We build flying scale aircraft and sell them through dealers. University customers want one ready equipped for flight research: a fixed-wing, propeller-driven UAV on a 1:6 Cherokee airframe.

1. Keep the full-size type's low-wing look and its wingspan at 1:6, about 1,520 mm.
2. We plan on 300 a year.
3. Carry a 350 g instrument package of up to 75 x 75 x 40 mm. Flying with or without it must not call for rebalancing.
4. Flying mass is 2.6 kg before that package.
5. The drive is electric, from a 14.8 V battery, with a 700 W peak. Flights last 7 minutes.
6. With the package aboard, stall at no more than 12 m/s, fly up to 25 m/s and withstand 4 g.
7. Measure airspeed and two flow angles over ±25°, outside the propeller's wash. Log these with attitude, position and heading at 100 Hz.
8. A safety pilot must be able to take over even if the flight computer fails. It must be possible to disable the motor from outside while the controls stay live.
9. There is no runway. It is launched by hand and lands on short grass without wheels; allow 3 g.
10. The wings come off in the field with one hand tool at most. No piece may then exceed 1,350 x 750 x 400 mm.
11. For inertia measurements it hangs nose down from the laboratory's two vertical lines, 720 mm apart, whose hooks take a 6 mm round bar. Whatever sticks out for this must come off for flight.
12. Our tool room can make at most 18 shaped forming tools for this product, and we have nobody trained in wet laminating.

## Design

## What the flights ask

My mass estimate is 2.97 kg before leads, already above the 2.6 kg asked. I size everything for 3.4 kg, with leads and instruments.

- Wing area is about 1.52 × 0.28 = 0.43 m². At a lift coefficient of 1.2, stall is √(2 × 3.4 × 9.81 / (1.225 × 0.43 × 1.2)) = 10.3 m/s. Flaps aren't needed, so they are fixed panels.
- A 4 g pull-up needs 133 N of lift.
- A 3 g landing puts 100 N into the belly.
- At 25 m/s the dynamic pressure is 383 Pa.

## Choices that fix the layout

| Question | Chosen | Rejected, and why |
|---|---|---|
| Shell | Foam skins on a plywood frame | Laminated shell: nobody to lay it up. Foam alone: poor seats for screws, spar and motor |
| Wing | Two panels on a removable tube | One piece: 1,520 mm breaks the 1,350 mm packing limit |
| Air data | Boom on the right wing | Nose: the propeller is there. Fin: behind cabin and propeller |
| Landing | Plywood keel and two wing skids | Bare foam belly: it would take the abrasion and point loads |
| Supply | Separate flight and avionics packs | One pack: if it failed, the controls would go with the motor |

## A wing that comes apart

A 14 × 12 mm carbon tube, 643 mm long, crosses the cabin in glass-fibre sleeves. At 4 g the bending moment at the wing root is about 20 N m. The tube's section modulus is 124 mm³, so stress is 160 MPa.

The tube is straight and the wing rises 4°. At its end, 233 mm into the panel, it has dropped 16 mm relative to the wing, and its sleeve is close to the lower skin. The sleeve's last rib is 215 mm out. From there a plywood web with 3 × 1 mm carbon caps carries the bending. The caps' centres are 34 mm apart, so 9.3 N m gives about 275 N in each, or 92 MPa.

Two thumb screws hold each panel from inside the cabin. A tapered pin sets the wing's angle before the electrical plug meets its floating socket.

## Clean air for the sensors

The boom stands 490 mm from the centreline, 350 mm outside the propeller disc. The probe's tip is 300 mm ahead of the wing. The two vanes are at right angles to each other. The upper one stands straight up, follows sideslip and swings ±30° between stops; the lower one lies level, follows the angle of attack and swings ±40°. Slanted at 45°, a vane would need atan((tan 25° + tan 25° / cos 25°) / √2) = 35° with both angles at 25° together. They are only about 150 and 170 mm ahead of the leading edge, so the wing's upwash needs calibration.

A notch at each end of the boom sits on a key, which restores the vane axes after removal. The front notch is cut 41° round from the rear one, which is 45° less the wing's rise of 4°. Turned the other way, the lower vane could meet the ground before the wing skid. A pine block with a 38 g steel slug on the left wing balances the boom.

## Moving the surfaces

Each surface has its own 0.35 N m servo. A 12 mm arm and an 18 mm horn give 0.52 N m at stall; I count on half, 0.26 N m. The elevator is the worst case. With a hinge-moment coefficient of 0.25 it needs 383 × 0.642 × 0.051² × 0.25 = 0.16 N m. An aileron needs 0.08 N m.

That is 9 N in the elevator's pushrod. A bare 1.8 mm steel wire, 514 mm between joints, buckles at about 4 N. A 3.5 × 2 mm carbon tube glued over it raises this to about 33 N, just above the servo's 29 N stall push. The tail rods also run in guide tubes.

## Drive, battery and balance

A 900 rpm/V outrunner gives 9.55 / 900 = 0.0106 N m per ampere. The 11 × 6 inch propeller is estimated to take 36 A at 14.8 V, hence 0.38 N m, and 43 A from a full pack. The motor is rated at 45 A, so it has little in reserve: the current must be measured under the cowl before release, and above 45 A a larger motor is needed.

The blades fold when the motor is braked. A blade hanging below then reaches 33 + 107 cos 57° = 91 mm under the thrust line; the keel reaches 97 mm.

The 400 g flight pack must lie far forward. It passes through a window in the firewall into the hollow motor box. Moving it 7.5 mm shifts the aircraft's balance by about 1 mm. The estimated balance point is 81 mm behind the leading edge, 29% of the chord. The payload shelf's middle is 10 mm ahead of it, so 350 g shifts it by 10 × 0.35 / 3.4 = 1 mm.

## Keeping the pilot in charge

Receiver and flight computer both feed a separate override switch, worked on its own radio channel. Two converters supply receiver and switch through diodes. An outside plug breaks only the motor's supply.

Beyond the battery plug, the motor's supply runs low on the left and the throttle lead low on the right. Wing leads join at the root plugs. Two silicone tubes run through the boom to the pressure sensor.

## Hanging it up

Nose down, the lines rise past the tail, which is 662 mm wide; each clears it by 29 mm. A removable 10 × 8 mm carbon tube, 700 mm long, rests in two plywood lugs behind the cabin. An aluminium plug is glued into each end, and the hook lies in its 6 mm neck, 12 mm long between two 10 mm shoulders. With its plugs the rod weighs 39 g, and it doesn't fly.

Each line carries 16.7 N, 336 mm outside its lug. Stress is 5,600 / 58 = 97 MPa, and at 120 GPa each end springs by about 7 mm, which may disturb the pendulum's timing. A plain 6 × 4 mm tube would reach 5,600 / 17 = 330 MPa and spring by about 40 mm; as its ends bent upward, a hook could slip off and drop the aircraft.

The rod passes through the foam skin 52 mm outside the lugs. There it moves 0.2 mm by its slope at the lug, 0.2 mm by its own bend and 0.1 mm by its play, 0.5 mm in all; the skin's 12 mm holes leave 1 mm round it. The lugs' holes lie 9 mm behind the cabin former: 3 mm further forward, less than 1 mm of wood would be left in front of the tube.

## Materials and tools for 300 a year

| Pieces | Material | Process and what it asks |
|---|---|---|
| Fuselage, hatch, wing skins, tips, sensor cover | Foam | Moulded; split so each piece leaves its tool |
| Flaps, ailerons, elevator, rudder | Foam | Hot-wired; constant section, then routed or drilled as needed |
| Stabiliser, fin | Foam sheet | Laser-cut and routed; flat, 8 mm |
| Frame, ribs, trays, keel | Plywood | Laser-cut; tabs and slots locate them |
| Cowl; glazing | ABS; PETG | Vacuum-formed; open shells |
| Horns and their plates | PA6 | Moulded; 1° draft on the horn's base |
| Pod, boom clamp, vanes | PA12 | Powder-printed; bearing seats reamed |
| Adapter, spinner nut, incidence pins, rod plugs | Aluminium | Turned |
| Rod stoppers, vane weights | Brass | Turned |

This takes 15 shaped tools: 11 for foam, two for sheet, two for nylon. Moulding the eight flat or constant-section foam pieces as well would make 23.

Motor, propeller, controller, servos, radios, batteries, hinges, bearings and carbon sections are bought.

## Assembly and service

The plywood frame is slotted together first, and the fuselage halves close round it. Tail, controls, electronics and motor follow. Each wing is built on its lower skin.

In the field, two hatch screws need a hex key. Fingers then reach the wing screws past the narrow ends of the instrument tray. Both packs come out through the hatch for charging, the flight pack by sliding aft first.

## Check against the brief

| Need | Verdict |
|---|---|
| 1:6 wingspan | Met: about 1,525 mm |
| 18 tools, no laminating | Met: 15 tools |
| 300 a year | Processes chosen for it; shop time to be tested |
| 350 g package | Room met: 84 mm between the straps' ends, and 300 mm straps close over 40 mm of height; balance shift about 1 mm, to be tested |
| 2.6 kg | **Missed**: estimated 2.97 kg plus leads. Some 0.45 kg would have to go, more than the flight pack weighs. Question to the buyer: may it fly at 3.05 kg before the package, with stall at 10.3 m/s? |
| 700 W peak | To be tested: 43 A × 16.8 V = 720 W, only from a full pack. At 14.8 V it is 36 × 14.8 = 533 W. Question to the buyer: is 700 W needed there too? Motor and propeller would then have to grow |
| 7 minutes | To be tested: 80% of 4 Ah allows a 27 A average |
| 12 m/s stall, 25 m/s | Stall calculated at 10.3 m/s; both to be tested |
| 4 g | Spar calculated at 160 MPa, still to be compared with the tube maker's strength figure; glued rib joints to be tested |
| Air data | The stops leave room for both angles at 25° together. The upper vane then needs atan(tan 25° / cos 25°) = 27° of its 30°. The lower one flies about 200 mm ahead of the wing's quarter chord, where upwash can add 1.2 × 280 / (4π × 200) = 0.13 rad, or 8°; with the boom's tilt of 2° it needs 25 + 8 + 2 = 35° of its 40°. Range and accuracy to be tested |
| 100 Hz log | Not shown: the flight computer is modelled as a bare board. Its attitude sensor, log memory and program must be chosen, then tested |
| Override, motor isolation | Provided; failure cases to be tested |
| Grass landing, 3 g | To be tested; a nose-low touchdown can still catch a blade, which hangs only 6 mm above the keel's sole. A deeper keel, or a controller that parks the blades level, has to cure this before release |
| Hand launch | Open: 3.4 kg must leave the hand near its 10.3 m/s stall speed, and the 172 mm wide belly has no handhold yet. Throw speed, thrust and a grip clear of the propeller must be worked out |
| Field dismantling | Met: one hex key |
| Packed size | Met: largest piece about 1,203 × 662 × 350 mm, within 1,350 × 750 × 400 mm |
| Hanging | Fits the lines, and the plugs' necks hold the hooks; rod flex to be tested |

The model that follows is still some 0.45 kg too heavy. Its release waits for the buyer's answers on mass and peak power, and for the blade clearance, hand launch and flight computer to be settled.

design.py (build123d, millimetres) builds the pieces and their assembly, and ends with product, the parts list, where each made piece names the folder of its shop programs. Its other words: bodies: what moves as one, the first standing still; joins: how the copies of a body hold; joints: a tree, each at 0 in the pose drawn; stops: copies that meet at the end of a range; loops: pins that close a linkage; cables: drawn only; order: each copy with the way it comes from, and how far; show: about six seconds of the product at work; stands: false if it is held, hung or bolted down; mounted: what a wall, door or bench holds; yearly: how many are made in a year; spec: the ratings, loads, sizes and flows of such a product; drives: what moves each axis; tools: tool points with their payload; balances: it walks, flies, swims or balances. Part 1 of 4:

FILE: design.py
import math
from bisect import bisect
from functools import cache

from build123d import *

# Aircraft frame: X aft from the tip of the spinner nut, Y to the right, Z up from the thrust line.
# Wing frame: x aft from the leading edge, y out from the root, z square to the panel.

# Fuselage skin. Rows: x, half width, keel, chine, crown. The sides are flat from chine to shoulder.
COWL_ROWS = [(38, 40, -23, -8, 18), (41, 49, -31, -11, 25), (48, 56, -39, -15, 31), (62, 62, -50, -22, 37),
             (88, 68, -65, -33, 43), (125, 74, -73, -41, 49), (155, 76.5, -78, -45, 53), (180, 78, -82, -47, 55)]
HULL_ROWS = [(180, 78, -82, -47, 55), (225, 81, -86, -51, 60), (255, 83, -88, -53, 65), (305, 85, -90, -55, 92),
             (352, 86, -92, -57, 119), (400, 86, -93, -58, 135), (450, 86, -93, -58, 138), (530, 86, -93, -58, 135),
             (620, 83, -90, -56, 127), (690, 77, -81, -49, 114), (745, 70, -73, -43, 97), (790, 64, -67, -38, 84),
             (850, 56, -60, -33, 74), (950, 41, -48, -25, 60), (1050, 25, -35, -16, 46), (1150, 9, -20, -8, 28)]
COWL_HUMP = [(38, 0.5), (50, 3), (68, 4), (98, 3), (135, 0), (195, 0)]  # along its top: x, height
FIN_FAIRING = [(795, 7, 1), (850, 11, 5), (950, 15, 10), (1000, 15, 11), (1050, 11, 8), (1080, 7, 3)]  # x, width, height
FAIRING_LAND = 4  # its upper edge is as thick as the beads need
COWL_STATIONS = (38, 39.5, 43, 49, 57, 68, 82, 98, 116, 135, 155, 175, 195)
NOSE_X, COWL_END, TAIL_END = COWL_ROWS[0][0], HULL_ROWS[0][0], HULL_ROWS[-1][0]
HULL_STEP, HULL_STATIONS = 24.5, 41
SHOULDER_Z, DECK_FULL, BELLY_FULL = 8, 2.4, 3.2
HULL_WALL, HULL_GROOVE, HULL_ROOM_END = 4.5, 0.5, 1100
SILL_Z, SILL_DEPTH, HATCH_END, HATCH_GAP = 18, 8, 688, 1.5
FINGER_HOLE, TIP_POCKET, TIP_POCKET_AT = (28, 20, 4), (84, 12.5), (104, 5.5)
WINDOWS = [[(604, 43), (668, 47), (668, 74), (604, 83)],
           [(495, 41), (580, 42), (580, 88), (495, 95)],
           [(324, 41), (480, 41), (480, 97), (440, 99), (389, 87), (350, 66)]]
WINDSCREEN = [(257, 85), (262, 57), (280, 45), (318, 65), (344, 84), (362, 105), (352, 135)]
WINDOW_R, POST_HALF = 7, 5
GLAZING_T, GLAZING_GAP, GLAZING_X, GLAZING_Z = 0.3, 0.1, (240, 678), 32
COWL_WALL, COWL_SCREW_X, COWL_SCREW_Z, COWL_TAPER = 0.8, -7, (-17, 17), 3.3  # the screws' places on a cowl tab, which lies along the taper
NOSE_HOLE, INLET_D, INLET_Y, INLET_Z = 25, 18, 26, -2
OUTLET_X, OUTLET_SIZE = 745, (50, 36)  # cooling air leaves under the tail cone

# Plywood frame
PLY, RIB_T, FIREWALL_T, MOTOR_PLATE_T, PLAY = 3, 2, 4, 6, 0.2
SIDE_T, HATCH_T, SIDE_Y = 2, 2, 67  # frame sides and hatch frame; middle of a frame side
SIDE_IN, SIDE_OUT = SIDE_Y - SIDE_T / 2, SIDE_Y + SIDE_T / 2
SIDE_KEEL = [(COWL_END, -60), (320, -76), (600, -76), (HATCH_END, -58)]
SIDE_TAB, SIDE_TAB_Z = 16, (-36, -2)
SIDE_WINDOWS, SIDE_WINDOW_TOP = [(218, 56, 23), (289, 66, 23), (370, 48, 34), (470, 66, 34), (546, 66, 34), (623, 44, 34)], 8  # x, length, height
FIREWALL_X = COWL_END - FIREWALL_T
MID_FORMER_X, FORMER_LAP_Z, FORMER_FLOOR_Z = (335, 590), -35, -41.5
TAIL_FORMER_X, FORMER_RIM = (820, 935), 11
KEEL_X, KEEL_TOP, KEEL_LAP_Z, KEEL_PROUD, KEEL_RAMP = (290, 640), -70, -80, 4, 30  # the skid that it lands on
BOX_W, BOX_TAB, BOX_FINGER = 60, 20, 24
BATTERY_WAY, BATTERY_TONGUE = 48, (52, 40)  # the flight pack reaches through the firewall into the motor box, on a tongue of its tray
BATTERY_TRAY_X, BATTERY_TRAY_Z, BATTERY_TRAY_TABS = (182, 345), (PLY - BATTERY_WAY) / 2, (210, 300)
DECK_X, DECK_Z, DECK_TABS = (390, 520), -36, (416, 492)  # the instrument tray
DECK_ARMS, FINGER_Y = (402, 504), 42  # ahead of its arms and behind them, fingers reach the wing screws
PAYLOAD_X, PAYLOAD_ARMS, PAYLOAD_SCREW_X, PAYLOAD_STRAP_Y, PAYLOAD_STRAP_L = (372, 476), (402, 472), (410, 464), 20, 84  # the payload shelf
TRAY_TAB = 20
SERVO_TRAY_AT, SERVO_TRAY_TILT, SERVO_TRAY_X, TAIL_SERVO_Y = (640, 0, -9), 4, (-24, 40), 28
SERVO_TRAY_TAB_X = 18
COWL_TAB_L, COWL_TAB_Z, COWL_TENON, SCREW_PAD = 15, -18, 14, (7, 13, 6)
HATCH_TONGUE_Y, HATCH_TONGUE_W, HATCH_TAB_W, HATCH_SCREW, HATCH_SCREW_HEAD = 48, 15, 14, (662, 9), 7.6
TONGUE_L, TONGUE_TAPER, TAB_BEVEL, TAB_BEVEL_ANGLE, HATCH_SWING = 8, (6, 3), 2, 30, 14  # lead-ins: a tongue's taper along and across
MOUNT_NUT, WING_NUT, M4_CLEAR = (3, 4.4, 10, 5), (4, 5.5, 14, PLY), 4.5  # blind nuts: thread, barrel, flange, length
LUG_Y, LUG_L, LUG_Z, LUG_TAB_Z, LUG_TAB = 22, 36, (20, 72), 46, 20
CROSS_ROD_AT, CROSS_ROD_D, CROSS_ROD_BORE, CROSS_ROD_L, CROSS_ROD_WAY = (700, 0, 30), 10, 8, 700, 12  # it bends freely in its way through the skin
ROD_PLUG_Z, ROD_NECK_D = (-15, 4, 16, 20), 6  # from the rod's end: spigot, shoulder, neck for the hook, head

# Wing: NACA 2415, with a blunt trailing edge
CHORD, THICK, CAMBER, CAMBER_AT, TRAILING_T = 280, 0.15, 0.02, 0.4, 3
ROOT_AT, INCIDENCE, DIHEDRAL = (353, 88, -60), 3.5, 4
GLOVE, GLOVE_SPAN, CREST = 40, 100, 84  # the root's nose is drawn forward, from the thickest place on
PANEL_SPAN, TIP_SPAN, TIP_BULGE, TIP_FLAT, TIP_EDGE = 603, 60, 14, 36, 4
HINGE_X, HINGE_GAP, NOSE_GAP = 223, 1, 0.6
FLAP_Y, AILERON_Y, AILERON_HINGES = (2, 344), (346, 601.5), (370, 474, 578)
FLAP_TONGUE, FLAP_SEAM = (4, 3), 1
FLAP_WALL, FLAP_ROOM_END = 3, 40
SKIN_SEAM, SKIN_SEAM_X, SKIN_SEAM_Y = (1, 0.5), 65, 246
SKIN_HOLES, SKIN_HOLES_AT, SKIN_HOLE_D = (54, 25), (39, 398), 3  # round the boom's clamp
SKID_X, SKID_TOP, SKID_SOLE = (104, 205), 2, ((142, -38), (205, -34))  # meets the ground before linkage and vanes do
WING_WALL, RIB_INSET, ROOM_END, TIP_SPIGOT = 4, 3, 214, 7.5
WEB_X, WEB_LAP_Z, WEB_TENON = 98, 5, 14
WEB_HOLES, WEB_HOLE = (271, 389, 442, 484, 526, 568), (32, 16)  # the leads cross in the first
SPAR_CAP, SPAR_CAP_Y = (3, 590, 1), 5  # a carbon strip on each edge of the web
INNER_RIB_Y, BAY_RIB_Y = (110, 215), (362, 416)
TIP_RIB_Y, SKID_Y = PANEL_SPAN - TIP_SPIGOT - RIB_T / 2, BAY_RIB_Y[1] + (RIB_T + PLY) / 2
SPAR_D, SPAR_BORE, SPAR_L, SPAR_Z, SLEEVE_D, SLEEVE_BORE = 14, 12, 643, 13, 15, 14.2  # as long as the dihedral allows
SPAR_STOP_Y, CENTRE_SLEEVE_L = 322, 174  # both leave end play, so that the wings seat on their spacers
COVER_AT, COVER_SIZE, COVER_TAPER = (67, 324, -17), (52, 64, 8), 10  # under the pressure sensor
WING_SCREWS, WING_SCREW_L, SPACER_D = ((25, 4), (175, 4)), 30, 8
DOWEL_AT, DOWEL_D, DOWEL_L, DOWEL_TAPER, DOWEL_COLLAR = (198, 3), 4, 22, (2, 6), (7, 1.5)  # the incidence pin
WING_SOCKET_L, SOCKET_FLOAT, PLUG_CHAMFER = 25, 0.5, 0.8
WIRE_X, WIRE_Z, WING_PLUG, WING_PLUG_L, WING_PLUG_PINS = 118, 6, (24, 9), 12, (19, 5, 5)
SOCKET_ROOM = [size + 2 * SOCKET_FLOAT for size in WING_PLUG]
WALK_SIZE, WALK_Y, WALK_T = (50, 56), 36, 0.5
WALK_R = 1
BLOCK_SIZE, BLOCK_X, BLOCK_Y = (110, 34, 12), 147, 592
SLUG, SLUG_Z, SLUG_CUTTER = (48, 20, 5), 3, 6  # steel, sunk in the block from below

# Tail
TAIL_T, TAIL_EDGE_R, TAIL_FLAT = 8, 3, 26
STAB_SPAN, STAB_CHORD, STAB_CORNER_R, ELEVATOR_CHORD, ELEVATOR_AT = 642, 101, 14, 51, (1152, 0, 11)
STAB_BULGE, ELEVATOR_STRIP, ELEVATOR_HINGES = 10, 19, (-290, -100, 100, 290)
TUBE_D, TUBE_BORE, TUBE_L, TUBE_Z, STAB_TUBE_X, ELEVATOR_TUBE_X = 6, 5, 600, -0.8, -65, 25.5  # carbon tubes against bending and twist
STRIP, STRIP_X, STRIP_Y, POST_W = (1.5, 260, 5), -44, -92, 14  # the fin's carbon spar runs down a post to the belly; from the rudder's hinge
RUDDER_AT, RUDDER_SWEEP, RUDDER_CHORD, RUDDER_HINGES = (1092, 0, 41), 16.3, 47, (32, 104, 176)
RUDDER_KNEE, RUDDER_BALANCE, RUDDER_TOP, RUDDER_HEEL, RUDDER_NOSE = 193, (-22, 213), 231, 6, 1
FIN_FOOT, SLOT_HIGH = [(1088, 31), (770, 80)], 40
FIN_EDGE, FIN_KNEE_R, FIN_TOP_END = [(770, 89), (976, 91), (1113, 252)], 110, 1127
COMPASS_AT, COMPASS_SIZE = (1114, 222), (22, 20, 1.6)
COMPASS_HOLE, FIN_GROOVE, FIN_GROOVE_L = 12, 3, 198

# Hinges, horns and links
PIN_D, PIN_L, KNUCKLE, HINGE_NOTCH, HINGE_PIN, HINGE_EYE = 3, 13, 2.5, 6, 1, 1.2
PIN_SEAT_L = PIN_L + 1
HORN_R, HORN_T, HORN_SEAT, HORN_BASE, HORN_BASE_X, HORN_DRAFT = 18, 2.5, TAIL_T / 2, (16, 10, 2.5), 16, 1
SPINE_W, SPINE_SLIT, BARB, BARB_L, AILERON_GRIP, HORN_PLATE = 8, 3, 0.45, 1.8, 12, (16, 10, 2)
AILERON_HORN_Y, ELEVATOR_HORN_Y, RUDDER_HORN_Y, RUDDER_HORN_TURN = 396.5, 21, 11, 22
BALL_D, BALL_W, BALL_OFF, LINK_L, LINK_HEAD, LINK_D = 5, 3.6, 4.5, 18, 7, 4.2
ROD_D, ROD_THREAD, ROD_THREAD_L = 1.8, 2, 14
AILERON_ROD_L, ELEVATOR_ROD_L, RUDDER_ROD_L = 85, 520, 465
STIFFENER_D, STIFFENER_BORE, STIFFENER_ENDS = 3.5, 2, (16, 32)  # carbon tube over a tail pushrod, and the wire that it leaves bare
GUIDE_D, GUIDE_BORE, GUIDE_L, GUIDE_START = 10, 9, 342, 50
GUIDE_WAY_L = (40, 40)  # through the skin, ahead of a guide's end and behind it
ELEVATOR_SWAY, RUDDER_SWAY = (0, 0.8, -0.3), (0, -1.8, 0)  # a guide lies in the middle of its rod's sway
AILERON_THROW, ELEVATOR_THROW, RUDDER_THROW = 20, 20, 25

# Servo of 20 g
SERVO_CASE, SERVO_AXIS, SERVO_UP, SERVO_DOWN, SERVO_COLLAR = (29, 13), 7, 7, 19, 10
SERVO_EARS, SERVO_EAR_T, SERVO_PITCH, SERVO_LEAD_Z = 41, 2.5, 36.5, -15
SERVO_GROMMET, SERVO_SHIFT = (3, 5, 3.5), 10  # it goes in beside its seat, where its lead passes, and slides across
SERVO_MID = SERVO_CASE[0] / 2 - SERVO_AXIS
SERVO_HOLES = [(SERVO_MID + s * SERVO_PITCH / 2, 0) for s in (-1, 1)]
SPLINE_D, SPLINE_TOP, ARM_R, ARM_T, ARM_Z, ARM_HOLE = 5, 13, 12, 2, 13.5, 2.2
STOPPER_D, STOPPER_FOOT, STOPPER_TOP, STOPPER_ROD_Z, STOPPER_BORE = 6, 1.2, 9.5, 4, 2
STOPPER_PIN_D, STOPPER_PIN_END, CLIP_GROOVE, CLIP_T, CLIP_Z = ARM_HOLE - 0.1, -2.6, 1.5, 0.4, -1.6
AILERON_LINK_L, AILERON_LINK_SLOPE, SERVO_PLATE_L, SERVO_PLATE_TAB = 82, 4, 55, 24
SERVO_STALL, SERVO_SPEED = 0.35, 460  # N m, degrees a second

# Propeller drive
NUT_L, NUT_AF, NUT_HEX_L, NUT_D, NUT_NOSE = 20, 13, 6, 12.5, 11
NUT_THREAD_L, NUT_DRILL, NUT_DRILL_L = 12, 6.8, 14
PROP_THREAD, PROP_PITCH_M8, WASHER_T = 8, 1.25, 1.6
HUB_D, HUB_T, PROP_PARKED = 18, 10, -32
YOKE_W, FOLD_R, FOLD_PIN, BLADE_ROOT, FOLD = 13, 33, 3, 8, 57
BLADE = [(41, 7.6, 7.4, 25), (52, 17, 4.5, 25), (70, 25, 3, 19), (95, 23, 2.2, 14), (120, 16, 1.5, 11), (140, 6, 0.8, 10)]  # radius, chord, thickness, angle
HUB_X = NUT_L + WASHER_T
MOTOR_D, MOTOR_L, MOTOR_BACK, MOTOR_BASE_T, SHAFT_D, SHAFT_L = 35, 50, 99, 6, 5, 4
BELL_X, BELL_WALL, BELL_PCD, BELL_SCREW = MOTOR_BACK - MOTOR_L, 6, 17, 2.5
ADAPTER_FLANGE, ADAPTER_STEM_D, ADAPTER_L, ADAPTER_THREAD_L, ADAPTER_RELIEF = (23, 4), 12, 39, 11, (6.2, 2.5)
ADAPTER_PILOT_L, ADAPTER_HOLE = 6, 2.7
VENT_D, VENT_PCD = 6, 24  # cooling air passes through the motor, its mount and the motor plate
MOTOR_HOLES = [(9.5, 0), (-9.5, 0), (0, 12.5), (0, -12.5)]  # the outrunner's standard pattern: M3, pairs 19 and 25 apart
CROSS_T, CROSS_PCD, CROSS_HUB, CROSS_ARM, CROSS_BORE, CROSS_HOLE, CROSS_SINK = 3, 44, 36, 11, 9, 3.4, 6.8
MOTOR_PLATE_X = MOTOR_BACK + CROSS_T
BOX_L = FIREWALL_X - MOTOR_PLATE_X - MOTOR_PLATE_T

# Air data boom: its frame lies on the leading edge, and the pod's on the pod's rear end
BOOM_Y, BOOM_DROOP, BOOM_D, BOOM_BORE, BOOM_X = 403, 1.5, 8, 7, (-103, 62)
CLAMP_X, CLAMP_L, CLAMP_W, CLAMP_SPLIT, CLAMP_LOW, CLAMP_TOP = 42, 40, 24, 0.5, -7.5, 11.5
CLAMP_SCREWS, CLAMP_PEG_D, CLAMP_PEG_X, CLAMP_PEG_Z = (28, 16), 4, (31, 53), -3.5
KEY_W, KEY_NOSE, KEY_L, NOTCH_L, KEY_ROLL = 2, 1.2, 3, 4.5, -135  # a notch in each end of the boom sets the vanes' axes
POD_ROLL = 45 - DIHEDRAL  # the front notch lies this far round from the rear one, so that one vane stands upright and the other level
POD_X, POD_L, POD_D, POD_WALL, POD_ROOM = -83, 134, 23, 2, (-118, -28)
POD_SCREW_X, POD_SCREW_Z, POD_SCREW_SEAT = (-22, -108), 7.3, 2
PROBE_D, PROBE_OUT, BARB_Z, BARB_OUT = 6, 84, 1.55, 5
VANES = ((-66, 45), (-86, -45))  # place along the pod, and angle in the pod's own frame
BEARING, BEARING_R, BEARING_SEAT, BOSS_D, VANE_BORE = (3, 7, 3), (4.5, 9.5), 7.03, 10, 3.1  # 683
VANE_SHAFT_END, MAGNET, MAGNET_R, CUP_D, COLLAR = 25, (4, 2), 1.5, 5.6, (4.2, 0.5)
VANE_ARM_R, VANE_ARM_D, VANE_ROOT_D, VANE_NOSE, VANE_HUB_D, VANE_T = 24, 2.4, 5, -30, 6, 1
VANE_PLATE = [(28, VANE_ARM_R), (53, VANE_ARM_R), (58, 32), (58, 52), (37, 52)]
VANE_SWING, VANE_STOP_H, VANE_FINGER = (30, 40), 2.5, 1.4  # upper and lower vane; the stops keep them apart
WEIGHT_D, WEIGHT_L, WEIGHT_BORE_L = 5, 11, 6  # balances the vane about its shaft
VANE_BOARD, VANE_BOARD_R, VANE_PEG_X, VANE_PEG_D = (19, 12, 1), -1.4, 7.2, 1.2
VANE_POST_D, VANE_BOARD_HOLE, VANE_LEAD_Y = 3.2, 1.5, 4.2

# Electrics
BATTERY, BATTERY_X, PAD_T, STRAP_X, STRAP_W, STRAP_T = (137, 44, 34), 190, 2, (198, 244), 16, 1.5  # the pack's place sets the balance
SMALL_BATTERY, SMALL_BATTERY_AT, SMALL_STRAP_X = (56, 30, 14), (272, 44), 266
ESC, ESC_X = (50, 28, 12), 133
XT60, XT60_POLE, XT60_AT = (8, 16, 16), 3.6, (312, -44)  # both stand upright in the battery tray, with room for a finger each side
XT30, XT30_POLE, XT30_AT = (5.2, 10.2, 10), 2.5, (311, 44)
FUSE, FUSE_POLE, FUSE_AT = (9, 18, 15), 4.5, (326, 44)
POWER_SENSOR, POWER_SENSOR_AT = (25, 21, 9), (266, -54)
ARMING, ARMING_AT = (26, 12, 12), (227, -53)
ROCKER, ROCKER_AT = (19, 12.7, 11), (416, -8)
RECEIVER, OVERRIDE, RADIO_AT = (40, 24, 12), (36, 24, 9), (426, 45)
GPS, TELEMETRY, TELEMETRY_Z = (26, 26, 8), (44, 18, 8), -51
AIR_SENSOR, AIR_SENSOR_Y = (20, 18, 11), 318
LEAD_PLUG, LEAD_PLUG_Y, LEAD_SLACK = (10, 4, 14), 338, (195, 268, 4)  # an aileron servo's plug, and the bight that lets it come out of the wing
BOOM_PLUG, BOOM_PLUG_AT, SENSOR_PLUG_AT = (5.5, 3.5, 9), (68, 338, 7), (72, 302, -3)  # under the sensor cover; the boom's passes through the clamp
BOARD_T, BOARD_SPACER, BOARD_HOLE, BOARD_EDGE, BOARD_R, BOARD_FREE = 1.6, 5, 2.7, 3.5, 2, 6.5
COMPUTER, COMPUTER_X, POWER_BOARD, POWER_BOARD_X = (70, 50), 428, (46, 72), 492
DAMPER_D, DAMPER_H, DAMPER_NECK, DAMPER_BARB = 7, 8, 3.2, (4.6, 2)  # silicone balls under the flight computer
BAROMETER_AT, BAROMETER_FOAM = (15, 9), (8, 8, 5)
XH_PITCH, XH_W, XH_H, XH_END, XH_WALL, XH_PLUG_TOP = 2.5, 5.8, 7, 4.9, 0.8, 10  # JST XH
COMPUTER_SOCKETS = {"commands": (8, -15, -20, 0), "receiver": (3, 4, -20, 0), "power": (4, 18.5, -20, 0), "flight battery": (6, -30.5, 0, 90),  # poles, x, y, turn
                    "gps": (5, -18, 20, 0), "telemetry": (5, 0, 20, 0), "compass": (5, 18, 20, 0), "air data": (5, 30.5, 0, 90)}
POWER_SOCKETS = {"signals": (8, -18, -15, 90), "instruments": (4, -18, 5, 90), "throttle": (2, 18, 0, 90),
                 "left aileron": (3, 18, -24, 90), "rudder": (3, 18, -12, 90), "elevator": (3, 18, 12, 90), "right aileron": (3, 18, 24, 90)}
POWER_INLET = (-18, 21)  # XT30, which fits no other socket on the boards
PLUG_GRIP = 0.04  # a plug is this much wider than its socket
PILOT, CLEAR = 1.6, 2.4  # holes for the 2.2 tapping screws

LOW = (Align.CENTER, Align.CENTER, Align.MIN)
HIGH = (Align.CENTER, Align.CENTER, Align.MAX)
FAR = 2000


# Frames

def point(frame, x=0, y=0, z=0):
    return (frame * Pos(x, y, z)).position


def heading(frame, x=0, y=0, z=0):
    return (point(frame, x, y, z) - frame.position).normalized()


def port(frame, flat=False):
    """The same place on the left side, for a piece that is symmetric about its XZ plane, or a flat one about its XY plane."""
    origin, along, up = (Vector(v.X, -v.Y, v.Z) for v in (frame.position, heading(frame, x=1), heading(frame, z=1)))
    return Plane(origin, along, -up if flat else up).location


def both(*frames, flat=False):
    return [*frames, *(port(frame, flat) for frame in frames)]


def across(x):
    """A former's frame: x to the right, y up, z aft."""
    return Plane.YZ.offset(x).location


def upright(y):
    """A rib's frame: x aft, y up, z to the left."""
    return Plane.XZ.offset(-y).location


HANG = Plane((0, 0, 0), x_dir=(0, 0, 1), z_dir=(1, 0, 0)).location
BODY = Location()
FLIP = Rot(180, 0, 0)
ROOT = Pos(ROOT_AT) * Rot(0, INCIDENCE, 0)
ROOT_IN_WING = Rot(-DIHEDRAL, 0, 0)
WING = ROOT * Rot(DIHEDRAL, 0, 0)
AILERON = WING * Pos(HINGE_X, 0, 0)
ELEVATOR = Pos(ELEVATOR_AT)
FIN = upright(0)
RUDDER_ON_FIN = Pos(RUDDER_AT[::2]) * Rot(0, 0, -RUDDER_SWEEP)
RUDDER = FIN * RUDDER_ON_FIN
RUDDER_HORN = Pos(0, RUDDER_HORN_Y, 0) * Rot(0, 0, RUDDER_HORN_TURN) * FLIP
SERVO_TRAY = Pos(SERVO_TRAY_AT) * Rot(0, -SERVO_TRAY_TILT, 0)
WING_SERVO = (Pos(HINGE_X, AILERON_HORN_Y + BALL_OFF - ARM_R, -HORN_R) * Rot(0, -AILERON_LINK_SLOPE, 0)
              * Pos(-AILERON_LINK_L, 0, ARM_Z + STOPPER_ROD_Z) * FLIP)
BOOM = Pos(WING_WALL / 2, BOOM_Y, 0) * Rot(0, -BOOM_DROOP, 0) * Pos(-WING_WALL / 2, 0, 0)
POD = WING * BOOM * Pos(POD_X, 0, 0) * Rot(POD_ROLL, 0, 0)
VANE_FRAMES = [Pos(x, 0, 0) * Rot(angle - 90, 0, 0) for x, angle in VANES]
SHAFT = Plane((0, 0, 0), x_dir=(0, 1, 0), z_dir=(-1, 0, 0)).location  # z points forward


class Linkage:
    """Where arm, rod stopper, pushrod and ball link lie between a servo and a horn."""

    def __init__(self, servo, arm_side, horn, ball_side):
        self.servo, self.horn = servo, horn
        self.arm = servo * Rot(0, 0, 90 * arm_side)
        self.ball = horn * Pos(0, ball_side * BALL_OFF, HORN_R) * Rot(-90 * ball_side, 0, 0)
        pivot, centre, axis = point(self.arm, ARM_R, 0, ARM_Z), self.ball.position, heading(servo, z=1)
        aim = (centre - pivot).normalized()
        square = (axis - aim * aim.dot(axis)).normalized()
        dip = math.degrees(math.asin(STOPPER_ROD_Z / (centre - pivot).length))
        self.stopper = Plane(pivot, aim, square).location * Rot(0, dip, 0)
        along, bolt = heading(self.stopper, x=1), heading(self.ball, z=1)
        self.link = Plane(centre, along, bolt - along * along.dot(bolt)).location
        self.rod = self.link * Pos(-LINK_HEAD, 0, 0) * Rot(0, -90, 0)
        self.line = self.stopper * Pos(0, 0, STOPPER_ROD_Z) * Rot(0, 90, 0)


AILERON_HORN = AILERON * Pos(0, AILERON_HORN_Y, 0) * FLIP
LINKAGES = {"right aileron": Linkage(WING * WING_SERVO, -1, AILERON_HORN, -1),
            "left aileron": Linkage(port(WING * WING_SERVO), 1, port(AILERON_HORN), 1),
            "elevator": Linkage(SERVO_TRAY * Pos(0, TAIL_SERVO_Y, 0), -1, ELEVATOR * Pos(0, ELEVATOR_HORN_Y, 0), 1),
            "rudder": Linkage(SERVO_TRAY * Pos(0, -TAIL_SERVO_Y, 0), 1, RUDDER * RUDDER_HORN, -1)}
GUIDES = [Pos(sway) * LINKAGES[name].line * Pos(0, 0, GUIDE_START) for name, sway in (("elevator", ELEVATOR_SWAY), ("rudder", RUDDER_SWAY))]


def guide_holes(x):
    """Where the pushrod guides cross the former at x."""
    lines = [(guide.position, heading(guide, z=1)) for guide in GUIDES]
    return [tuple(start + way * ((x - start.X) / way.X))[1:] for start, way in lines]


def at_root(x, z):
    """A place on the wing's root, as X and Z of the aircraft."""
    spot = point(ROOT, x, 0, z)
    return spot.X, spot.Z


def on_line(a, b, x):
    return a[1] + (b[1] - a[1]) * (x - a[0]) / (b[0] - a[0])


# Lofted shapes

def faired(rows, x):
    """The row at x, on curves that pass through the given rows and never overshoot them."""
    rates = [[(v - u) / (b[0] - a[0]) for u, v in zip(a, b)] for a, b in zip(rows, rows[1:])]
    slopes = [rates[0], *([2 * p * q / (p + q) if p * q > 0 else 0 for p, q in zip(a, b)] for a, b in zip(rates, rates[1:])), rates[-1]]
    k = min(max(bisect([row[0] for row in rows], x) - 1, 0), len(rows) - 2)
    step = rows[k + 1][0] - rows[k][0]
    t = (x - rows[k][0]) / step
    return [(1 + 2 * t) * (1 - t) ** 2 * a + t * (1 - t) ** 2 * step * p + t * t * (3 - 2 * t) * b + t * t * (t - 1) * step * q
            for a, b, p, q in zip(rows[k], rows[k + 1], slopes[k], slopes[k + 1])]


def arch(half, foot, rise, full, hump=0, steps=12):
    """Half a superellipse from (half, foot) over to (-half, foot), raised in its middle by a hump."""
    turns = [math.pi * k / steps for k in range(steps + 1)]
    reach = [(abs(math.cos(t)) ** full + abs(math.sin(t)) ** full) ** (-1 / full) for t in turns]
    points = [Vector(half * r * math.cos(t), foot + rise * r * math.sin(t)) for t, r in zip(turns, reach)]
    points[steps // 2] += Vector(0, hump)
    ends = [Vector(0, way * rise * math.pi / steps) for way in (1, -1)]
    return Edge.make_spline(points, ends, parameters=list(range(steps + 1)), scale=False)


def section(rows, x, inset=0, hump=0):
    """The fuselage's cross-section at x, lying flat."""
    _, half, keel, chine, crown = faired(rows, x)
    half -= inset
    heights = [chine + (SHOULDER_Z - chine) * k / 5 for k in range(6)]
    left, right = (Edge.make_spline([Vector(side * half, z) for z in heights[::side]], parameters=list(range(6))) for side in (-1, 1))
    return Face(Wire([arch(half, SHOULDER_Z, crown - inset - SHOULDER_Z, DECK_FULL, hump), left, arch(-half, chine, keel + inset - chine, BELLY_FULL), right]))


def half_width(x, z, inset):
    """Of the deck, at a height above the shoulder."""
    _, half, _, _, crown = faired(HULL_ROWS, x)
    return (half - inset) * (1 - ((z - SHOULDER_Z) / (crown - inset - SHOULDER_Z)) ** DECK_FULL) ** (1 / DECK_FULL)


def deck_z(x, y):
    _, half, _, _, crown = faired(HULL_ROWS, x)
    return SHOULDER_Z + (crown - SHOULDER_Z) * (1 - (y / half) ** DECK_FULL) ** (1 / DECK_FULL)


def belly_z(x):
    return faired(HULL_ROWS, x)[2]


@cache
def hull(inset=0):
    stations = [TAIL_END - k * HULL_STEP for k in range(HULL_STATIONS)][::-1]
    with BuildPart() as body:
        loft([across(x) * section(HULL_ROWS, x, inset) for x in stations])
    return body.part


@cache
def nose(inset=0):
    with BuildPart() as body:
        loft([across(x + inset) * section(COWL_ROWS, x, inset, faired(COWL_HUMP, x)[1]) for x in COWL_STATIONS])
    return body.part


def surface(x, side):
    """Height of the wing's upper (1) or lower (-1) surface."""
    t = max(x, 0) / CHORD
    half = 5 * THICK * (0.2969 * math.sqrt(t) - 0.126 * t - 0.3516 * t ** 2 + 0.2843 * t ** 3 - 0.1036 * t ** 4)  # the NACA four-digit law
    camber = CAMBER * (1 - ((t - CAMBER_AT) / (CAMBER_AT if t < CAMBER_AT else 1 - CAMBER_AT)) ** 2)
    return CHORD * (camber + side * half) + side * t * TRAILING_T / 2


def airfoil(glove=0, inset=0, end=CHORD, thin=None, steps=14):
    """The wing's section, lying flat; thin keeps only that depth under the upper surface."""
    def spot(s):
        x, side = end * (1 - math.cos(s * math.pi / 2)), math.copysign(1, s)
        top, z = surface(x, 1) - inset * bool(thin), surface(x, side)
        if thin:
            z = top - (side < 0) * thin * math.tanh((top - z + inset * bool(thin)) / thin)
        return Vector(x - glove * max(1 - x / CREST, 0) ** 2, z)

    points = []
    for k in range(steps, -steps - 1, -1):
        way = (spot(k / steps - 0.001) - spot(k / steps + 0.001)).normalized()
        points.append(spot(k / steps) + Vector(-way.Y, way.X) * (0 if thin else inset))
    return Face(Wire([Edge.make_spline(points, parameters=list(range(len(points)))), Edge.make_line(points[-1], points[0])]))


@cache
def panel(inset=0, end=CHORD):
    """A wing panel, running on past its root and its tip."""
    past = 10
    rows = [(-past, GLOVE * (1 + past / GLOVE_SPAN)), (GLOVE_SPAN, 0), (PANEL_SPAN + past, 0)]
    with BuildPart() as body:
        loft([upright(y) * airfoil(glove, inset, end) for y, glove in rows], ruled=True)
    return body.part


def slab(x=(-FAR, FAR), y=(-FAR, FAR), z=(-FAR, FAR)):
    """The room between two values on each axis."""
    return Solid.make_box(x[1] - x[0], y[1] - y[0], z[1] - z[0], Plane((x[0], y[0], z[0])))


COWL_TAB_Y = faired(COWL_ROWS, FIREWALL_X - COWL_WALL)[1] - COWL_WALL - PLY  # its inner face, at the firewall
COWL_TAB = Pos(FIREWALL_X, COWL_TAB_Y, COWL_TAB_Z) * Rot(0, 0, COWL_TAPER) * Pos(0, PLY / 2, 0)
COWL_SCREWS = both(*[COWL_TAB * Pos(COWL_SCREW_X, 0, z) * Rot(-90, 0, 0) for z in COWL_SCREW_Z])  # in the middle of the tab, z outward


def mirrored(piece):
    with BuildPart() as left:
        add(piece)
        mirror(about=Plane.XZ, mode=Mode.REPLACE)
    return left.part


# Fuselage, hatch and cowl

def fin_slot():
    with BuildPart() as slot:
        with BuildSketch(Plane.XZ):
            (x0, z0), (x1, z1) = FIN_FOOT
            Polygon((x1, z1), (x0, z0), (x0 + SLOT_HIGH * math.tan(math.radians(RUDDER_SWEEP)), z0 + SLOT_HIGH), (x1, z1 + SLOT_HIGH), align=None)
            with Locations(RUDDER_ON_FIN * Pos(STRIP_X, 0)):  # for the fin's post
                Rectangle(POST_W, PIN_L - STRIP_Y, align=(Align.CENTER, Align.MAX))
        extrude(amount=TAIL_T / 2, both=True)
    return slot.part


def fin_fairing():
    """The hollow blend from the deck up to the fin."""
    with BuildPart() as fairing:
        for x, width, high in FIN_FAIRING:
            crown, foot = deck_z(x, 0), Vector(TAIL_T / 2 + width, deck_z(x, TAIL_T / 2 + width) - HULL_GROOVE)
            top = Vector(TAIL_T / 2 + FAIRING_LAND, crown + high)
            with BuildSketch(Plane.YZ.offset(x)):
                with BuildLine():
                    Polyline(foot, foot - Vector(1, 2), (-1, crown - 2), (-1, top.Y + PLAY / 2), top)
                    SagittaArc(foot, top, (top - foot).length / 12)
                make_face()
        loft()
    return fairing.part


def keel_slot():
    return slab(KEEL_X, (-PLY / 2, PLY / 2), (-FAR, KEEL_TOP))


def air_outlet():
    with BuildPart() as outlet:
        with BuildSketch(Plane.XY.offset(FORMER_FLOOR_Z)):
            with Locations((OUTLET_X, 0)):
                RectangleRounded(*OUTLET_SIZE, WINDOW_R)
        extrude(amount=-BOX_W)
    return outlet.part


def guide_ways():
    """The slanting ways on which the two pushrod guides leave the tail cone."""
    with BuildPart() as ways:
        with Locations(*[guide * Pos(0, 0, GUIDE_L - GUIDE_WAY_L[0]) for guide in GUIDES]):
            Cylinder(GUIDE_D / 2, sum(GUIDE_WAY_L), align=LOW)
    return ways.part


@cache
def fuselage_half():
    with BuildPart() as room:
        add(hull(HULL_WALL))
        add(slab(x=(HULL_ROOM_END, FAR)), mode=Mode.SUBTRACT)
        add(slab((0, HATCH_END), (SIDE_OUT, FAR), (SILL_Z - SILL_DEPTH, FAR)), mode=Mode.SUBTRACT)  # the sill, glued to the frame side
    with BuildPart() as half:
        add([hull(), fin_fairing()])
        extrude(ROOT * upright(0) * airfoil(GLOVE), amount=ROOT_AT[1] - SIDE_Y / 2, dir=(0, -1, 0))  # wing root fairing
        add(slab((COWL_END, FAR), (0, FAR)), mode=Mode.INTERSECT)
        add(room.part, mode=Mode.SUBTRACT)
        add(slab(x=(0, HATCH_END), z=(SILL_Z, FAR)), mode=Mode.SUBTRACT)
        for x in (*MID_FORMER_X, HATCH_END + PLY / 2, *TAIL_FORMER_X):  # grooves for the formers
            extrude(across(x) * section(HULL_ROWS, x, HULL_WALL - HULL_GROOVE), amount=PLY / 2, both=True, mode=Mode.SUBTRACT)
        with BuildSketch(Plane.XZ):
            with Locations(at_root(CREST, SPAR_Z)):
                Circle((SLEEVE_D + PLAY) / 2)
            with Locations(*[at_root(*spot) for spot in (*WING_SCREWS, DOWEL_AT)]):
                Circle((SPACER_D + PLAY) / 2)
            with Locations(at_root(WIRE_X, WIRE_Z)):
                Rectangle(*SOCKET_ROOM, rotation=-INCIDENCE)
            with Locations(HATCH_SCREW):
                Circle(HATCH_SCREW_HEAD / 2 + PLAY)
            with Locations(CROSS_ROD_AT[::2]):
                Circle(CROSS_ROD_WAY / 2)
            with Locations((ELEVATOR_AT[0], ELEVATOR_AT[2])):
                RectangleRounded(2 * STAB_CHORD, TAIL_T, TAIL_EDGE_R)
        extrude(amount=-FAR, mode=Mode.SUBTRACT)
        add([fin_slot(), keel_slot(), air_outlet()], mode=Mode.SUBTRACT)
    return half.part


def make_fuselage_right():
    with BuildPart() as half:
        add(fuselage_half())
        add(guide_ways(), mode=Mode.SUBTRACT)
    return half.part


def make_fuselage_left():
    with BuildPart() as half:
        add(fuselage_half())
        mirror(about=Plane.XZ, mode=Mode.REPLACE)
        with BuildSketch(Plane.XZ):  # finger holes for the arming plug and the switch
            with Locations(ARMING_AT, ROCKER_AT):
                RectangleRounded(*FINGER_HOLE)
        extrude(amount=FAR, mode=Mode.SUBTRACT)
    return half.part


def window_openings():
    with BuildPart() as openings:
        with BuildSketch(Plane.XZ.offset(-POST_HALF)) as panes:
            for corners in (*WINDOWS, WINDSCREEN):
                Polygon(*corners, align=None)
            fillet(panes.vertices(), WINDOW_R)
        extrude(amount=2 * SIDE_Y, dir=(0, 1, 0))
    return openings.part


@cache
def make_hatch_right():
    with BuildPart() as hatch:
        add(hull())
        add(slab((COWL_END + HATCH_GAP / 3, HATCH_END - HATCH_GAP), (0, FAR), (SILL_Z, FAR)), mode=Mode.INTERSECT)
        add(hull(HULL_WALL), mode=Mode.SUBTRACT)
        add(window_openings(), mode=Mode.SUBTRACT)
    return hatch.part


def make_hatch_left():
    return mirrored(make_hatch_right())


def make_glazing():
    with BuildPart() as glazing:
        add(hull(HULL_WALL + GLAZING_GAP))
        add(slab(x=GLAZING_X, z=(GLAZING_Z, FAR)), mode=Mode.INTERSECT)
        add(hull(HULL_WALL + GLAZING_GAP + GLAZING_T), mode=Mode.SUBTRACT)
    return glazing.part


def make_cowl():
    with BuildPart() as cowl:
        add(nose())
        add(slab(x=(COWL_END, FAR)), mode=Mode.SUBTRACT)
        add(nose(COWL_WALL), mode=Mode.SUBTRACT)
        with BuildSketch(Plane.YZ):
            Circle(NOSE_HOLE / 2)
            with Locations((-INLET_Y, INLET_Z), (INLET_Y, INLET_Z)):
                Circle(INLET_D / 2)
        extrude(amount=MOTOR_BACK, mode=Mode.SUBTRACT)
        with Locations(*COWL_SCREWS):
            Cylinder(CLEAR / 2, 2 * PLY, align=LOW, mode=Mode.SUBTRACT)
    return cowl.part


# Wing

def hinge_holes(frame, places, way):
    """Where hinge points run aft (1) or forward (-1) from a hinge line, along z."""
    return [frame * Pos(0, y, 0) * Rot(0, 90 * way, 0) for y in places]


def hinge_notches(frame, places):
    """Room for the knuckles of hinge points."""
    with BuildPart() as notches:
        with Locations(*[frame * Pos(0, y, 0) for y in places]):
            Cylinder(HINGE_NOTCH / 2, 4 * TAIL_T)
    return notches.part


def hinge_seats(frame, places, way):
    with BuildPart() as seats:
        add(hinge_notches(frame, places))
        with Locations(*hinge_holes(frame, places, way)):
            Cylinder(PIN_D / 2, KNUCKLE + PIN_SEAT_L, align=LOW)
    return seats.part


def seam_cuts():
    """What both skins of a wing give room to along their seam: hinge points and the flap's tongue."""
    back = HINGE_X - HINGE_GAP
    return [hinge_seats(Pos(HINGE_X, 0, 0), AILERON_HINGES, -1),
            slab((back - FLAP_TONGUE[0], HINGE_X), (-FLAP_Y[1], FLAP_Y[1]), (-FLAP_TONGUE[1] / 2, FLAP_TONGUE[1] / 2))]


def boom_way():
    with BuildPart() as way:
        with Locations(BOOM * Rot(0, 90, 0)):
            Cylinder((BOOM_D + PLAY) / 2, 3 * BOOM_D)
    return way.part


@cache
def wing_shell():
    with BuildPart() as room:
        add(panel(WING_WALL, ROOM_END))
        with Locations(*[(HINGE_X, y, 0) for y in AILERON_HINGES]):  # bosses round the hinge points
            Box(2 * (KNUCKLE + PIN_L + WING_WALL), PIN_D + 2 * WING_WALL, CHORD, mode=Mode.SUBTRACT)
    with BuildPart() as shell:
        add(panel())
        add(slab((-CHORD, HINGE_X - HINGE_GAP), (-FAR, PANEL_SPAN)), mode=Mode.INTERSECT)
        add(ROOT_IN_WING * slab(y=(-FAR, 0)), mode=Mode.SUBTRACT)
        add(room.part, mode=Mode.SUBTRACT)
        extrude(ROOT_IN_WING * upright(0) * root_outline(), amount=PLY, both=True, mode=Mode.SUBTRACT)
        for y in (*INNER_RIB_Y, *BAY_RIB_Y, TIP_RIB_Y):  # grooves for the ribs
            extrude(upright(y) * rib_outline(), amount=RIB_T / 2, both=True, mode=Mode.SUBTRACT)
        add(seam_cuts(), mode=Mode.SUBTRACT)
    return shell.part


def root_outline():
    return airfoil(GLOVE * (1 - PLY / 2 / GLOVE_SPAN), RIB_INSET, ROOM_END + 2)


def rib_outline():
    return airfoil(0, RIB_INSET, ROOM_END + 2)


def skin_seam():
    width, depth = SKIN_SEAM
    with BuildPart() as seam:
        add(slab((SKIN_SEAM_X - width / 2, SKIN_SEAM_X + width / 2), (-PLY, SKIN_SEAM_Y), (0, CREST)))
        add(panel(depth, ROOM_END), mode=Mode.SUBTRACT)
    return seam.part


@cache
def wing_skin(side):
    with BuildPart() as skin:
        add(wing_shell())
        add(slab(z=sorted((0, side * FAR))), mode=Mode.INTERSECT)
        if side < 0:
            with Locations(WING_SERVO * Pos(SERVO_MID, SERVO_SHIFT / 2, 0)):  # the servo stands in a window
                Box(SERVO_EARS + 2, SERVO_CASE[1] + SERVO_SHIFT + 2, CLAMP_W, mode=Mode.SUBTRACT)
            add(slab(SKID_X, (SKID_Y - PLY / 2, SKID_Y + PLY / 2)), mode=Mode.SUBTRACT)
        else:
            add(skin_seam(), mode=Mode.SUBTRACT)
    return skin.part


def make_upper_skin_right():
    with BuildPart() as skin:
        add(wing_skin(1))
        add(boom_way(), mode=Mode.SUBTRACT)
        with Locations(BOOM * Pos(CLAMP_X, 0, 0)), GridLocations(*CLAMP_SCREWS, 2, 2):
            Cylinder(3, CLAMP_L, align=LOW, mode=Mode.SUBTRACT)
        with Locations(SKIN_HOLES_AT), GridLocations(*SKIN_HOLES, 2, 2):
            Cylinder(SKIN_HOLE_D / 2, CLAMP_L, align=LOW, mode=Mode.SUBTRACT)
    return skin.part


def cover_opening():
    with BuildPart() as opening:
        with BuildSketch(Plane(COVER_AT)):
            RectangleRounded(*COVER_SIZE[:2], WINDOW_R)
        extrude(amount=COVER_SIZE[2], taper=COVER_TAPER)
    return opening.part


def make_lower_skin_right():
    with BuildPart() as skin:
        add(wing_skin(-1))
        add([boom_way(), cover_opening()], mode=Mode.SUBTRACT)
    return skin.part


def make_sensor_cover():
    """Seats flush on its bevelled edge, and is taped all round."""
    with BuildPart() as cover:
        add(wing_skin(-1))
        add(cover_opening(), mode=Mode.INTERSECT)
    return cover.part


def make_upper_skin_left():
    return mirrored(wing_skin(1))


def make_lower_skin_left():
    return mirrored(wing_skin(-1))


def tip_pocket():
    with BuildPart() as pocket:  # the tip is cored out
        with BuildSketch(upright(TIP_FLAT + WING_WALL)):
            with Locations(TIP_POCKET_AT):
                Ellipse(*TIP_POCKET)
        extrude(amount=TIP_SPAN)
    return pocket.part


@cache
def make_wing_tip_right():
    """Flat on top; its underside sweeps up to the upper surface."""
    with BuildPart() as tip:
        loft([upright(0) * airfoil(), upright(TIP_FLAT) * airfoil(), upright(TIP_SPAN + TIP_BULGE + 1) * airfoil(thin=TIP_EDGE)], ruled=True)
        with BuildSketch():
            with BuildLine():
                ThreePointArc((-1, TIP_SPAN), (CHORD / 2, TIP_SPAN + TIP_BULGE), (CHORD + 1, TIP_SPAN))
                Polyline((CHORD + 1, TIP_SPAN), (CHORD + 1, 2 * TIP_SPAN), (-1, 2 * TIP_SPAN), (-1, TIP_SPAN))
            make_face()
        extrude(amount=TIP_SPAN, both=True, mode=Mode.SUBTRACT)
        extrude(upright(0) * airfoil(0, WING_WALL + PLAY / 2, ROOM_END - 1), amount=TIP_SPIGOT, dir=(0, -1, 0))
        add(tip_pocket(), mode=Mode.SUBTRACT)
    return tip.part


def make_wing_tip_left():
    return mirrored(make_wing_tip_right())


TRAILING_X = CHORD - HINGE_X
TRAILING_CORNERS = [(TRAILING_X, TRAILING_T / 2), (TRAILING_X, -TRAILING_T / 2)]
FLAP_TOP = (FLAP_SEAM - HINGE_GAP, surface(HINGE_X, 1))


FLAP_LOW = (-HINGE_GAP, surface(HINGE_X, -1))
FLAP_SECTION = [(-HINGE_GAP, FLAP_TONGUE[1] / 2), (-HINGE_GAP, FLAP_TOP[1] - 2 * FLAP_SEAM), FLAP_TOP, *TRAILING_CORNERS, FLAP_LOW, (-HINGE_GAP, -FLAP_TONGUE[1] / 2),
                *[(-HINGE_GAP - FLAP_TONGUE[0], side * FLAP_TONGUE[1] / 2) for side in (-1, 1)]]
FLAP_ROOM = [*[(x, on_line(FLAP_TOP, TRAILING_CORNERS[0], x) - FLAP_WALL) for x in (FLAP_WALL - HINGE_GAP, FLAP_ROOM_END)],
             *[(x, on_line(FLAP_LOW, TRAILING_CORNERS[1], x) + FLAP_WALL) for x in (FLAP_ROOM_END, FLAP_WALL - HINGE_GAP)]]


@cache
def make_flap_right():
    """A hollow profile, locked up: its tongue is glued between the skins."""
    with BuildPart() as flap:
        with BuildSketch(upright(FLAP_Y[1])):
            Polygon(*FLAP_SECTION, align=None)
            Polygon(*FLAP_ROOM, align=None, mode=Mode.SUBTRACT)
        extrude(amount=FLAP_Y[1] - FLAP_Y[0], dir=(0, -1, 0))
    return flap.part


def make_flap_left():
    return mirrored(make_flap_right())


def horn_slot(frame):
    with BuildPart() as slot:
        with BuildSketch(Plane(frame * Pos(HORN_BASE_X, 0, 0))):
            SlotCenterToCenter(SPINE_W, HORN_T)
        extrude(amount=2 * TAIL_T, both=True)
    return slot.part


AILERON_BEVELS = (4, 2.4)  # the nose is bevelled back this far above and below, for the throw
AILERON_SECTION = [(NOSE_GAP, 1.5), (AILERON_BEVELS[0], surface(HINGE_X + AILERON_BEVELS[0], 1)), *TRAILING_CORNERS,
                   (AILERON_BEVELS[1], surface(HINGE_X + AILERON_BEVELS[1], -1)), (NOSE_GAP, -1.5)]
HORN_POCKET = (HORN_BASE[0] + 1, HORN_BASE[1] + 1)


@cache
def make_aileron_right():
    horn = Pos(0, AILERON_HORN_Y, 0) * FLIP
    with BuildPart() as aileron:
        with BuildSketch(upright(AILERON_Y[1])):
            Polygon(*AILERON_SECTION, align=None)
        extrude(amount=AILERON_Y[1] - AILERON_Y[0], dir=(0, -1, 0))
        add([hinge_seats(BODY, AILERON_HINGES, 1), horn_slot(horn)], mode=Mode.SUBTRACT)
        for seat in (horn * Pos(HORN_BASE_X, 0, HORN_SEAT), horn * Pos(HORN_BASE_X, 0, HORN_SEAT - AILERON_GRIP) * FLIP):
            with BuildSketch(Plane(seat)):  # flat seats for horn and plate
                RectangleRounded(*HORN_POCKET, HORN_T / 2)
            extrude(amount=TAIL_T, mode=Mode.SUBTRACT)
    return aileron.part


def make_aileron_left():
    return mirrored(make_aileron_right())


def make_wing_walk():
    with BuildPart() as pad:
        with BuildSketch():
            RectangleRounded(*WALK_SIZE, WALK_R)
        extrude(amount=WALK_T / 2, both=True)
    return pad.part


BLOCK_ENDS = [(x, surface(x, 1)) for x in (BLOCK_X - BLOCK_SIZE[0] / 2, BLOCK_X + BLOCK_SIZE[0] / 2)]
SLUG_POCKET = (SLUG[0] + SLUG_CUTTER, SLUG[1] + 2 * PLAY)
BLOCK_HOLLOW = round(surface(BLOCK_X, 1) - on_line(*BLOCK_ENDS, BLOCK_X), 1)


def make_balance_block():
    """A counterweight to the boom on the other wing; its underside follows the wing."""
    length, width, high = BLOCK_SIZE
    with BuildPart() as block:
        with BuildSketch(Plane.XZ):
            with BuildLine():
                Polyline((-length / 2, 0), (-length / 2, high), (length / 2, high), (length / 2, 0))
                ThreePointArc((length / 2, 0), (0, BLOCK_HOLLOW), (-length / 2, 0))
            make_face()
        extrude(amount=width / 2, both=True)
        with BuildSketch():
            RectangleRounded(*SLUG_POCKET, SLUG_CUTTER / 2)
        extrude(amount=SLUG_Z + SLUG[2], mode=Mode.SUBTRACT)
    return block.part


def make_balance_slug():
    with BuildPart() as slug:
        Box(*SLUG, align=LOW)
    return slug.part


# Tail

def tube_groove(x):
    """Routed from below with a ball cutter."""
    with BuildPart() as groove:
        with BuildSketch(Plane.XY.offset(TUBE_Z)):
            with Locations((x, 0)):
                SlotCenterToCenter(TUBE_L, TUBE_D, rotation=90)
        extrude(amount=-TAIL_T)
        with Locations((x, 0, TUBE_Z)):
            Cylinder(TUBE_D / 2, TUBE_L, rotation=(90, 0, 0))
            with GridLocations(0, TUBE_L, 1, 2):
                Sphere(TUBE_D / 2)
    return groove.part


def stabiliser_plan():
    tip = STAB_SPAN / 2
    with BuildSketch() as plan:
        with BuildLine():
            for side in (-1, 1):
                ThreePointArc((-STAB_CHORD, side * tip), (-STAB_CHORD / 2, side * (tip + STAB_BULGE)), (-HINGE_GAP, side * tip))
            for x in (-STAB_CHORD, -HINGE_GAP):
                Line((x, -tip), (x, tip))
        make_face()
        fillet(plan.vertices().group_by(Axis.X)[0], STAB_CORNER_R)
    return plan.sketch


def make_stabiliser():
    with BuildPart() as stab:
        extrude(stabiliser_plan(), amount=TAIL_T / 2, both=True)
        fillet([e for e in stab.edges().filter_by(Plane.XY) if e.center().X < -2 * HINGE_GAP], TAIL_EDGE_R)
        add([hinge_seats(BODY, ELEVATOR_HINGES, -1), tube_groove(STAB_TUBE_X)], mode=Mode.SUBTRACT)
    return stab.part


def symmetric(*upper):
    """A section's corners, from those of its upper half."""
    return [*[(x, -z) for x, z in upper], *upper[::-1]]

ELEVATOR_JOINT = (ELEVATOR_CHORD - ELEVATOR_STRIP, on_line((TAIL_FLAT, TAIL_T / 2), (ELEVATOR_CHORD, TRAILING_T / 2), ELEVATOR_CHORD - ELEVATOR_STRIP))
ELEVATOR_SECTION = symmetric((NOSE_GAP, 1.5), (2.4, TAIL_T / 2), (TAIL_FLAT, TAIL_T / 2), ELEVATOR_JOINT)


def make_elevator():
    """A bevelled nose, a flat for the horn, and a taper that runs on into its trailing strip."""
    with BuildPart() as elevator:
        with BuildSketch(Plane.XZ):
            Polygon(*ELEVATOR_SECTION, align=None)
        extrude(amount=STAB_SPAN / 2, both=True)
        add([hinge_seats(BODY, ELEVATOR_HINGES, 1), horn_slot(Pos(0, ELEVATOR_HORN_Y, 0)), tube_groove(ELEVATOR_TUBE_X)], mode=Mode.SUBTRACT)
    return elevator.part


def make_trailing_strip():
    with BuildPart() as strip:
        with BuildSketch(Plane.XZ):
            Polygon(*symmetric(ELEVATOR_JOINT, (ELEVATOR_CHORD, TRAILING_T / 2)), align=None)
        extrude(amount=STAB_SPAN / 2, both=True)
    return strip.part


def on_fin(x, y):
    """A place of the rudder's frame, on the fin."""
    return tuple(point(RUDDER_ON_FIN, x, y))[:2]


FIN_GROOVES = [(on_fin(STRIP_X, STRIP_Y), on_fin(STRIP_X, STRIP_Y + STRIP[1]), STRIP[0], STRIP[2]),  # ends, width, depth: for the spar and the compass lead
               (tuple(point(Pos(COMPASS_AT) * Rot(0, 0, -RUDDER_SWEEP), 0, -FIN_GROOVE_L))[:2], COMPASS_AT, FIN_GROOVE, FIN_GROOVE)]


def fin_plan():
    belly = [(x, belly_z(x)) for x in (on_fin(STRIP_X + side * POST_W, STRIP_Y)[0] for side in (-1, 1))]
    with BuildSketch() as plan:
        with Locations(RUDDER_ON_FIN * Pos(STRIP_X, 0)):  # the post ends flush with the belly
            Rectangle(POST_W, PIN_L - STRIP_Y, align=(Align.CENTER, Align.MAX))
        Polygon(*belly, *[(x, z - 2 * PIN_L) for x, z in belly[::-1]], align=None, mode=Mode.SUBTRACT)
        Polygon(*FIN_FOOT, *FIN_EDGE, (FIN_TOP_END, FIN_EDGE[-1][1]), on_fin(-HINGE_GAP, RUDDER_KNEE - 1.5), align=None)
        fillet(plan.vertices().sort_by_distance(FIN_EDGE[1])[0], FIN_KNEE_R)
        holes([COMPASS_AT], COMPASS_HOLE)
    return plan.sketch


def is_leading(spot):
    """Whether a place on the fin's outline lies on its leading edge."""
    return FIN_EDGE[0][1] < spot.Y < COMPASS_AT[1] and FIN_EDGE[0][0] < spot.X < FIN_FOOT[0][0]


def make_fin():
    """x aft, y up, z to the left."""
    with BuildPart() as fin:
        extrude(fin_plan(), amount=TAIL_T / 2, both=True)
        fillet([e for e in fin.edges().filter_by(Plane.XY) if is_leading(e.center())], TAIL_EDGE_R)
        add(hinge_seats(RUDDER_ON_FIN, RUDDER_HINGES, -1), mode=Mode.SUBTRACT)
        for start, end, width, depth in FIN_GROOVES:  # in the left face
            with BuildSketch(Plane.XY.offset(TAIL_T / 2)):
                SlotCenterPoint((Vector(start) + Vector(end)) / 2, end, width)
            extrude(amount=-depth, mode=Mode.SUBTRACT)
    return fin.part


RUDDER_SECTION = symmetric((RUDDER_BALANCE[0], TAIL_T / 2), (TAIL_FLAT, TAIL_T / 2), (RUDDER_CHORD, TRAILING_T / 2))
RUDDER_PLAN = [(RUDDER_CHORD, RUDDER_HEEL), (RUDDER_NOSE, 0), (RUDDER_NOSE, RUDDER_KNEE), RUDDER_BALANCE, (RUDDER_CHORD, RUDDER_TOP)]


def make_rudder():
    """Cut from a tapered strip; its top reaches forward over the fin."""
    with BuildPart() as rudder:
        with BuildSketch(Plane.XZ):
            Polygon(*RUDDER_SECTION, align=None)
        extrude(amount=-RUDDER_TOP)
        with BuildSketch():
            Polygon(*RUDDER_PLAN, align=None)
        extrude(amount=TAIL_T, both=True, mode=Mode.INTERSECT)
        add([hinge_seats(BODY, RUDDER_HINGES, 1), horn_slot(RUDDER_HORN)], mode=Mode.SUBTRACT)
    return rudder.part



def slots(places, length, width=PLY, turn=0):
    """Slots for tabs, in the sketch that is open."""
    with Locations(*places):
        Rectangle(length + PLAY, width + PLAY, rotation=turn, mode=Mode.SUBTRACT)


def windows(places, length, width, radius=6):
    with Locations(*places):
        RectangleRounded(length, width, radius, mode=Mode.SUBTRACT)


def holes(places, d):
    with Locations(*places):
        Circle(d / 2, mode=Mode.SUBTRACT)


def pair(x, *ys):
    return [(side * x, y) for y in ys for side in (-1, 1)]


def tray_outline(span, tabs):
    with Locations((sum(span) / 2, 0)):
        Rectangle(span[1] - span[0], 2 * SIDE_IN)
    with Locations(*[(x, 0) for x in tabs]):
        Rectangle(TRAY_TAB, 2 * SIDE_OUT)


def make_frame_side():
    with BuildPart() as side:
        with BuildSketch():
            Polygon(*SIDE_KEEL, (HATCH_END, SILL_Z), (COWL_END, SILL_Z), align=None)
            with Locations(*[(x, z) for x in (COWL_END, HATCH_END) for z in SIDE_TAB_Z]):
                Rectangle(2 * PLY, SIDE_TAB)
            slots([(x, BATTERY_TRAY_Z) for x in BATTERY_TRAY_TABS] + [(x, DECK_Z) for x in DECK_TABS], TRAY_TAB)
            slots([(DECK_TABS[0], SILL_Z)], TRAY_TAB, 2 * PLY - PLAY)  # the payload shelf lies in this notch
            seat = point(SERVO_TRAY, SERVO_TRAY_TAB_X, 0, -PLY / 2)
            slots([(seat.X, seat.Z)], TRAY_TAB, turn=SERVO_TRAY_TILT)
            slots([(x, FORMER_LAP_Z - BOX_W / 2) for x in MID_FORMER_X], BOX_W, turn=90)
            for x, length, height in SIDE_WINDOWS:
                windows([(x, SIDE_WINDOW_TOP - height / 2)], length, height)
            windows([(303, -57)], 40, 14)
            windows([(406, -58)], 26, 20)
            windows([(561, -51)], 34, 20)
            windows([(634, -44)], 56, 18)
            holes([at_root(CREST, SPAR_Z)], SLEEVE_D + PLAY)
            holes([*[at_root(*spot) for spot in (*WING_SCREWS, DOWEL_AT)], HATCH_SCREW], M4_CLEAR)
            slots([at_root(WIRE_X, WIRE_Z)], *[size - PLAY for size in SOCKET_ROOM], turn=-INCIDENCE)
            slots([ARMING_AT], *ARMING[:2])
            slots([ROCKER_AT], *ROCKER[:2])
        extrude(amount=SIDE_T / 2, both=True)
    return side.part
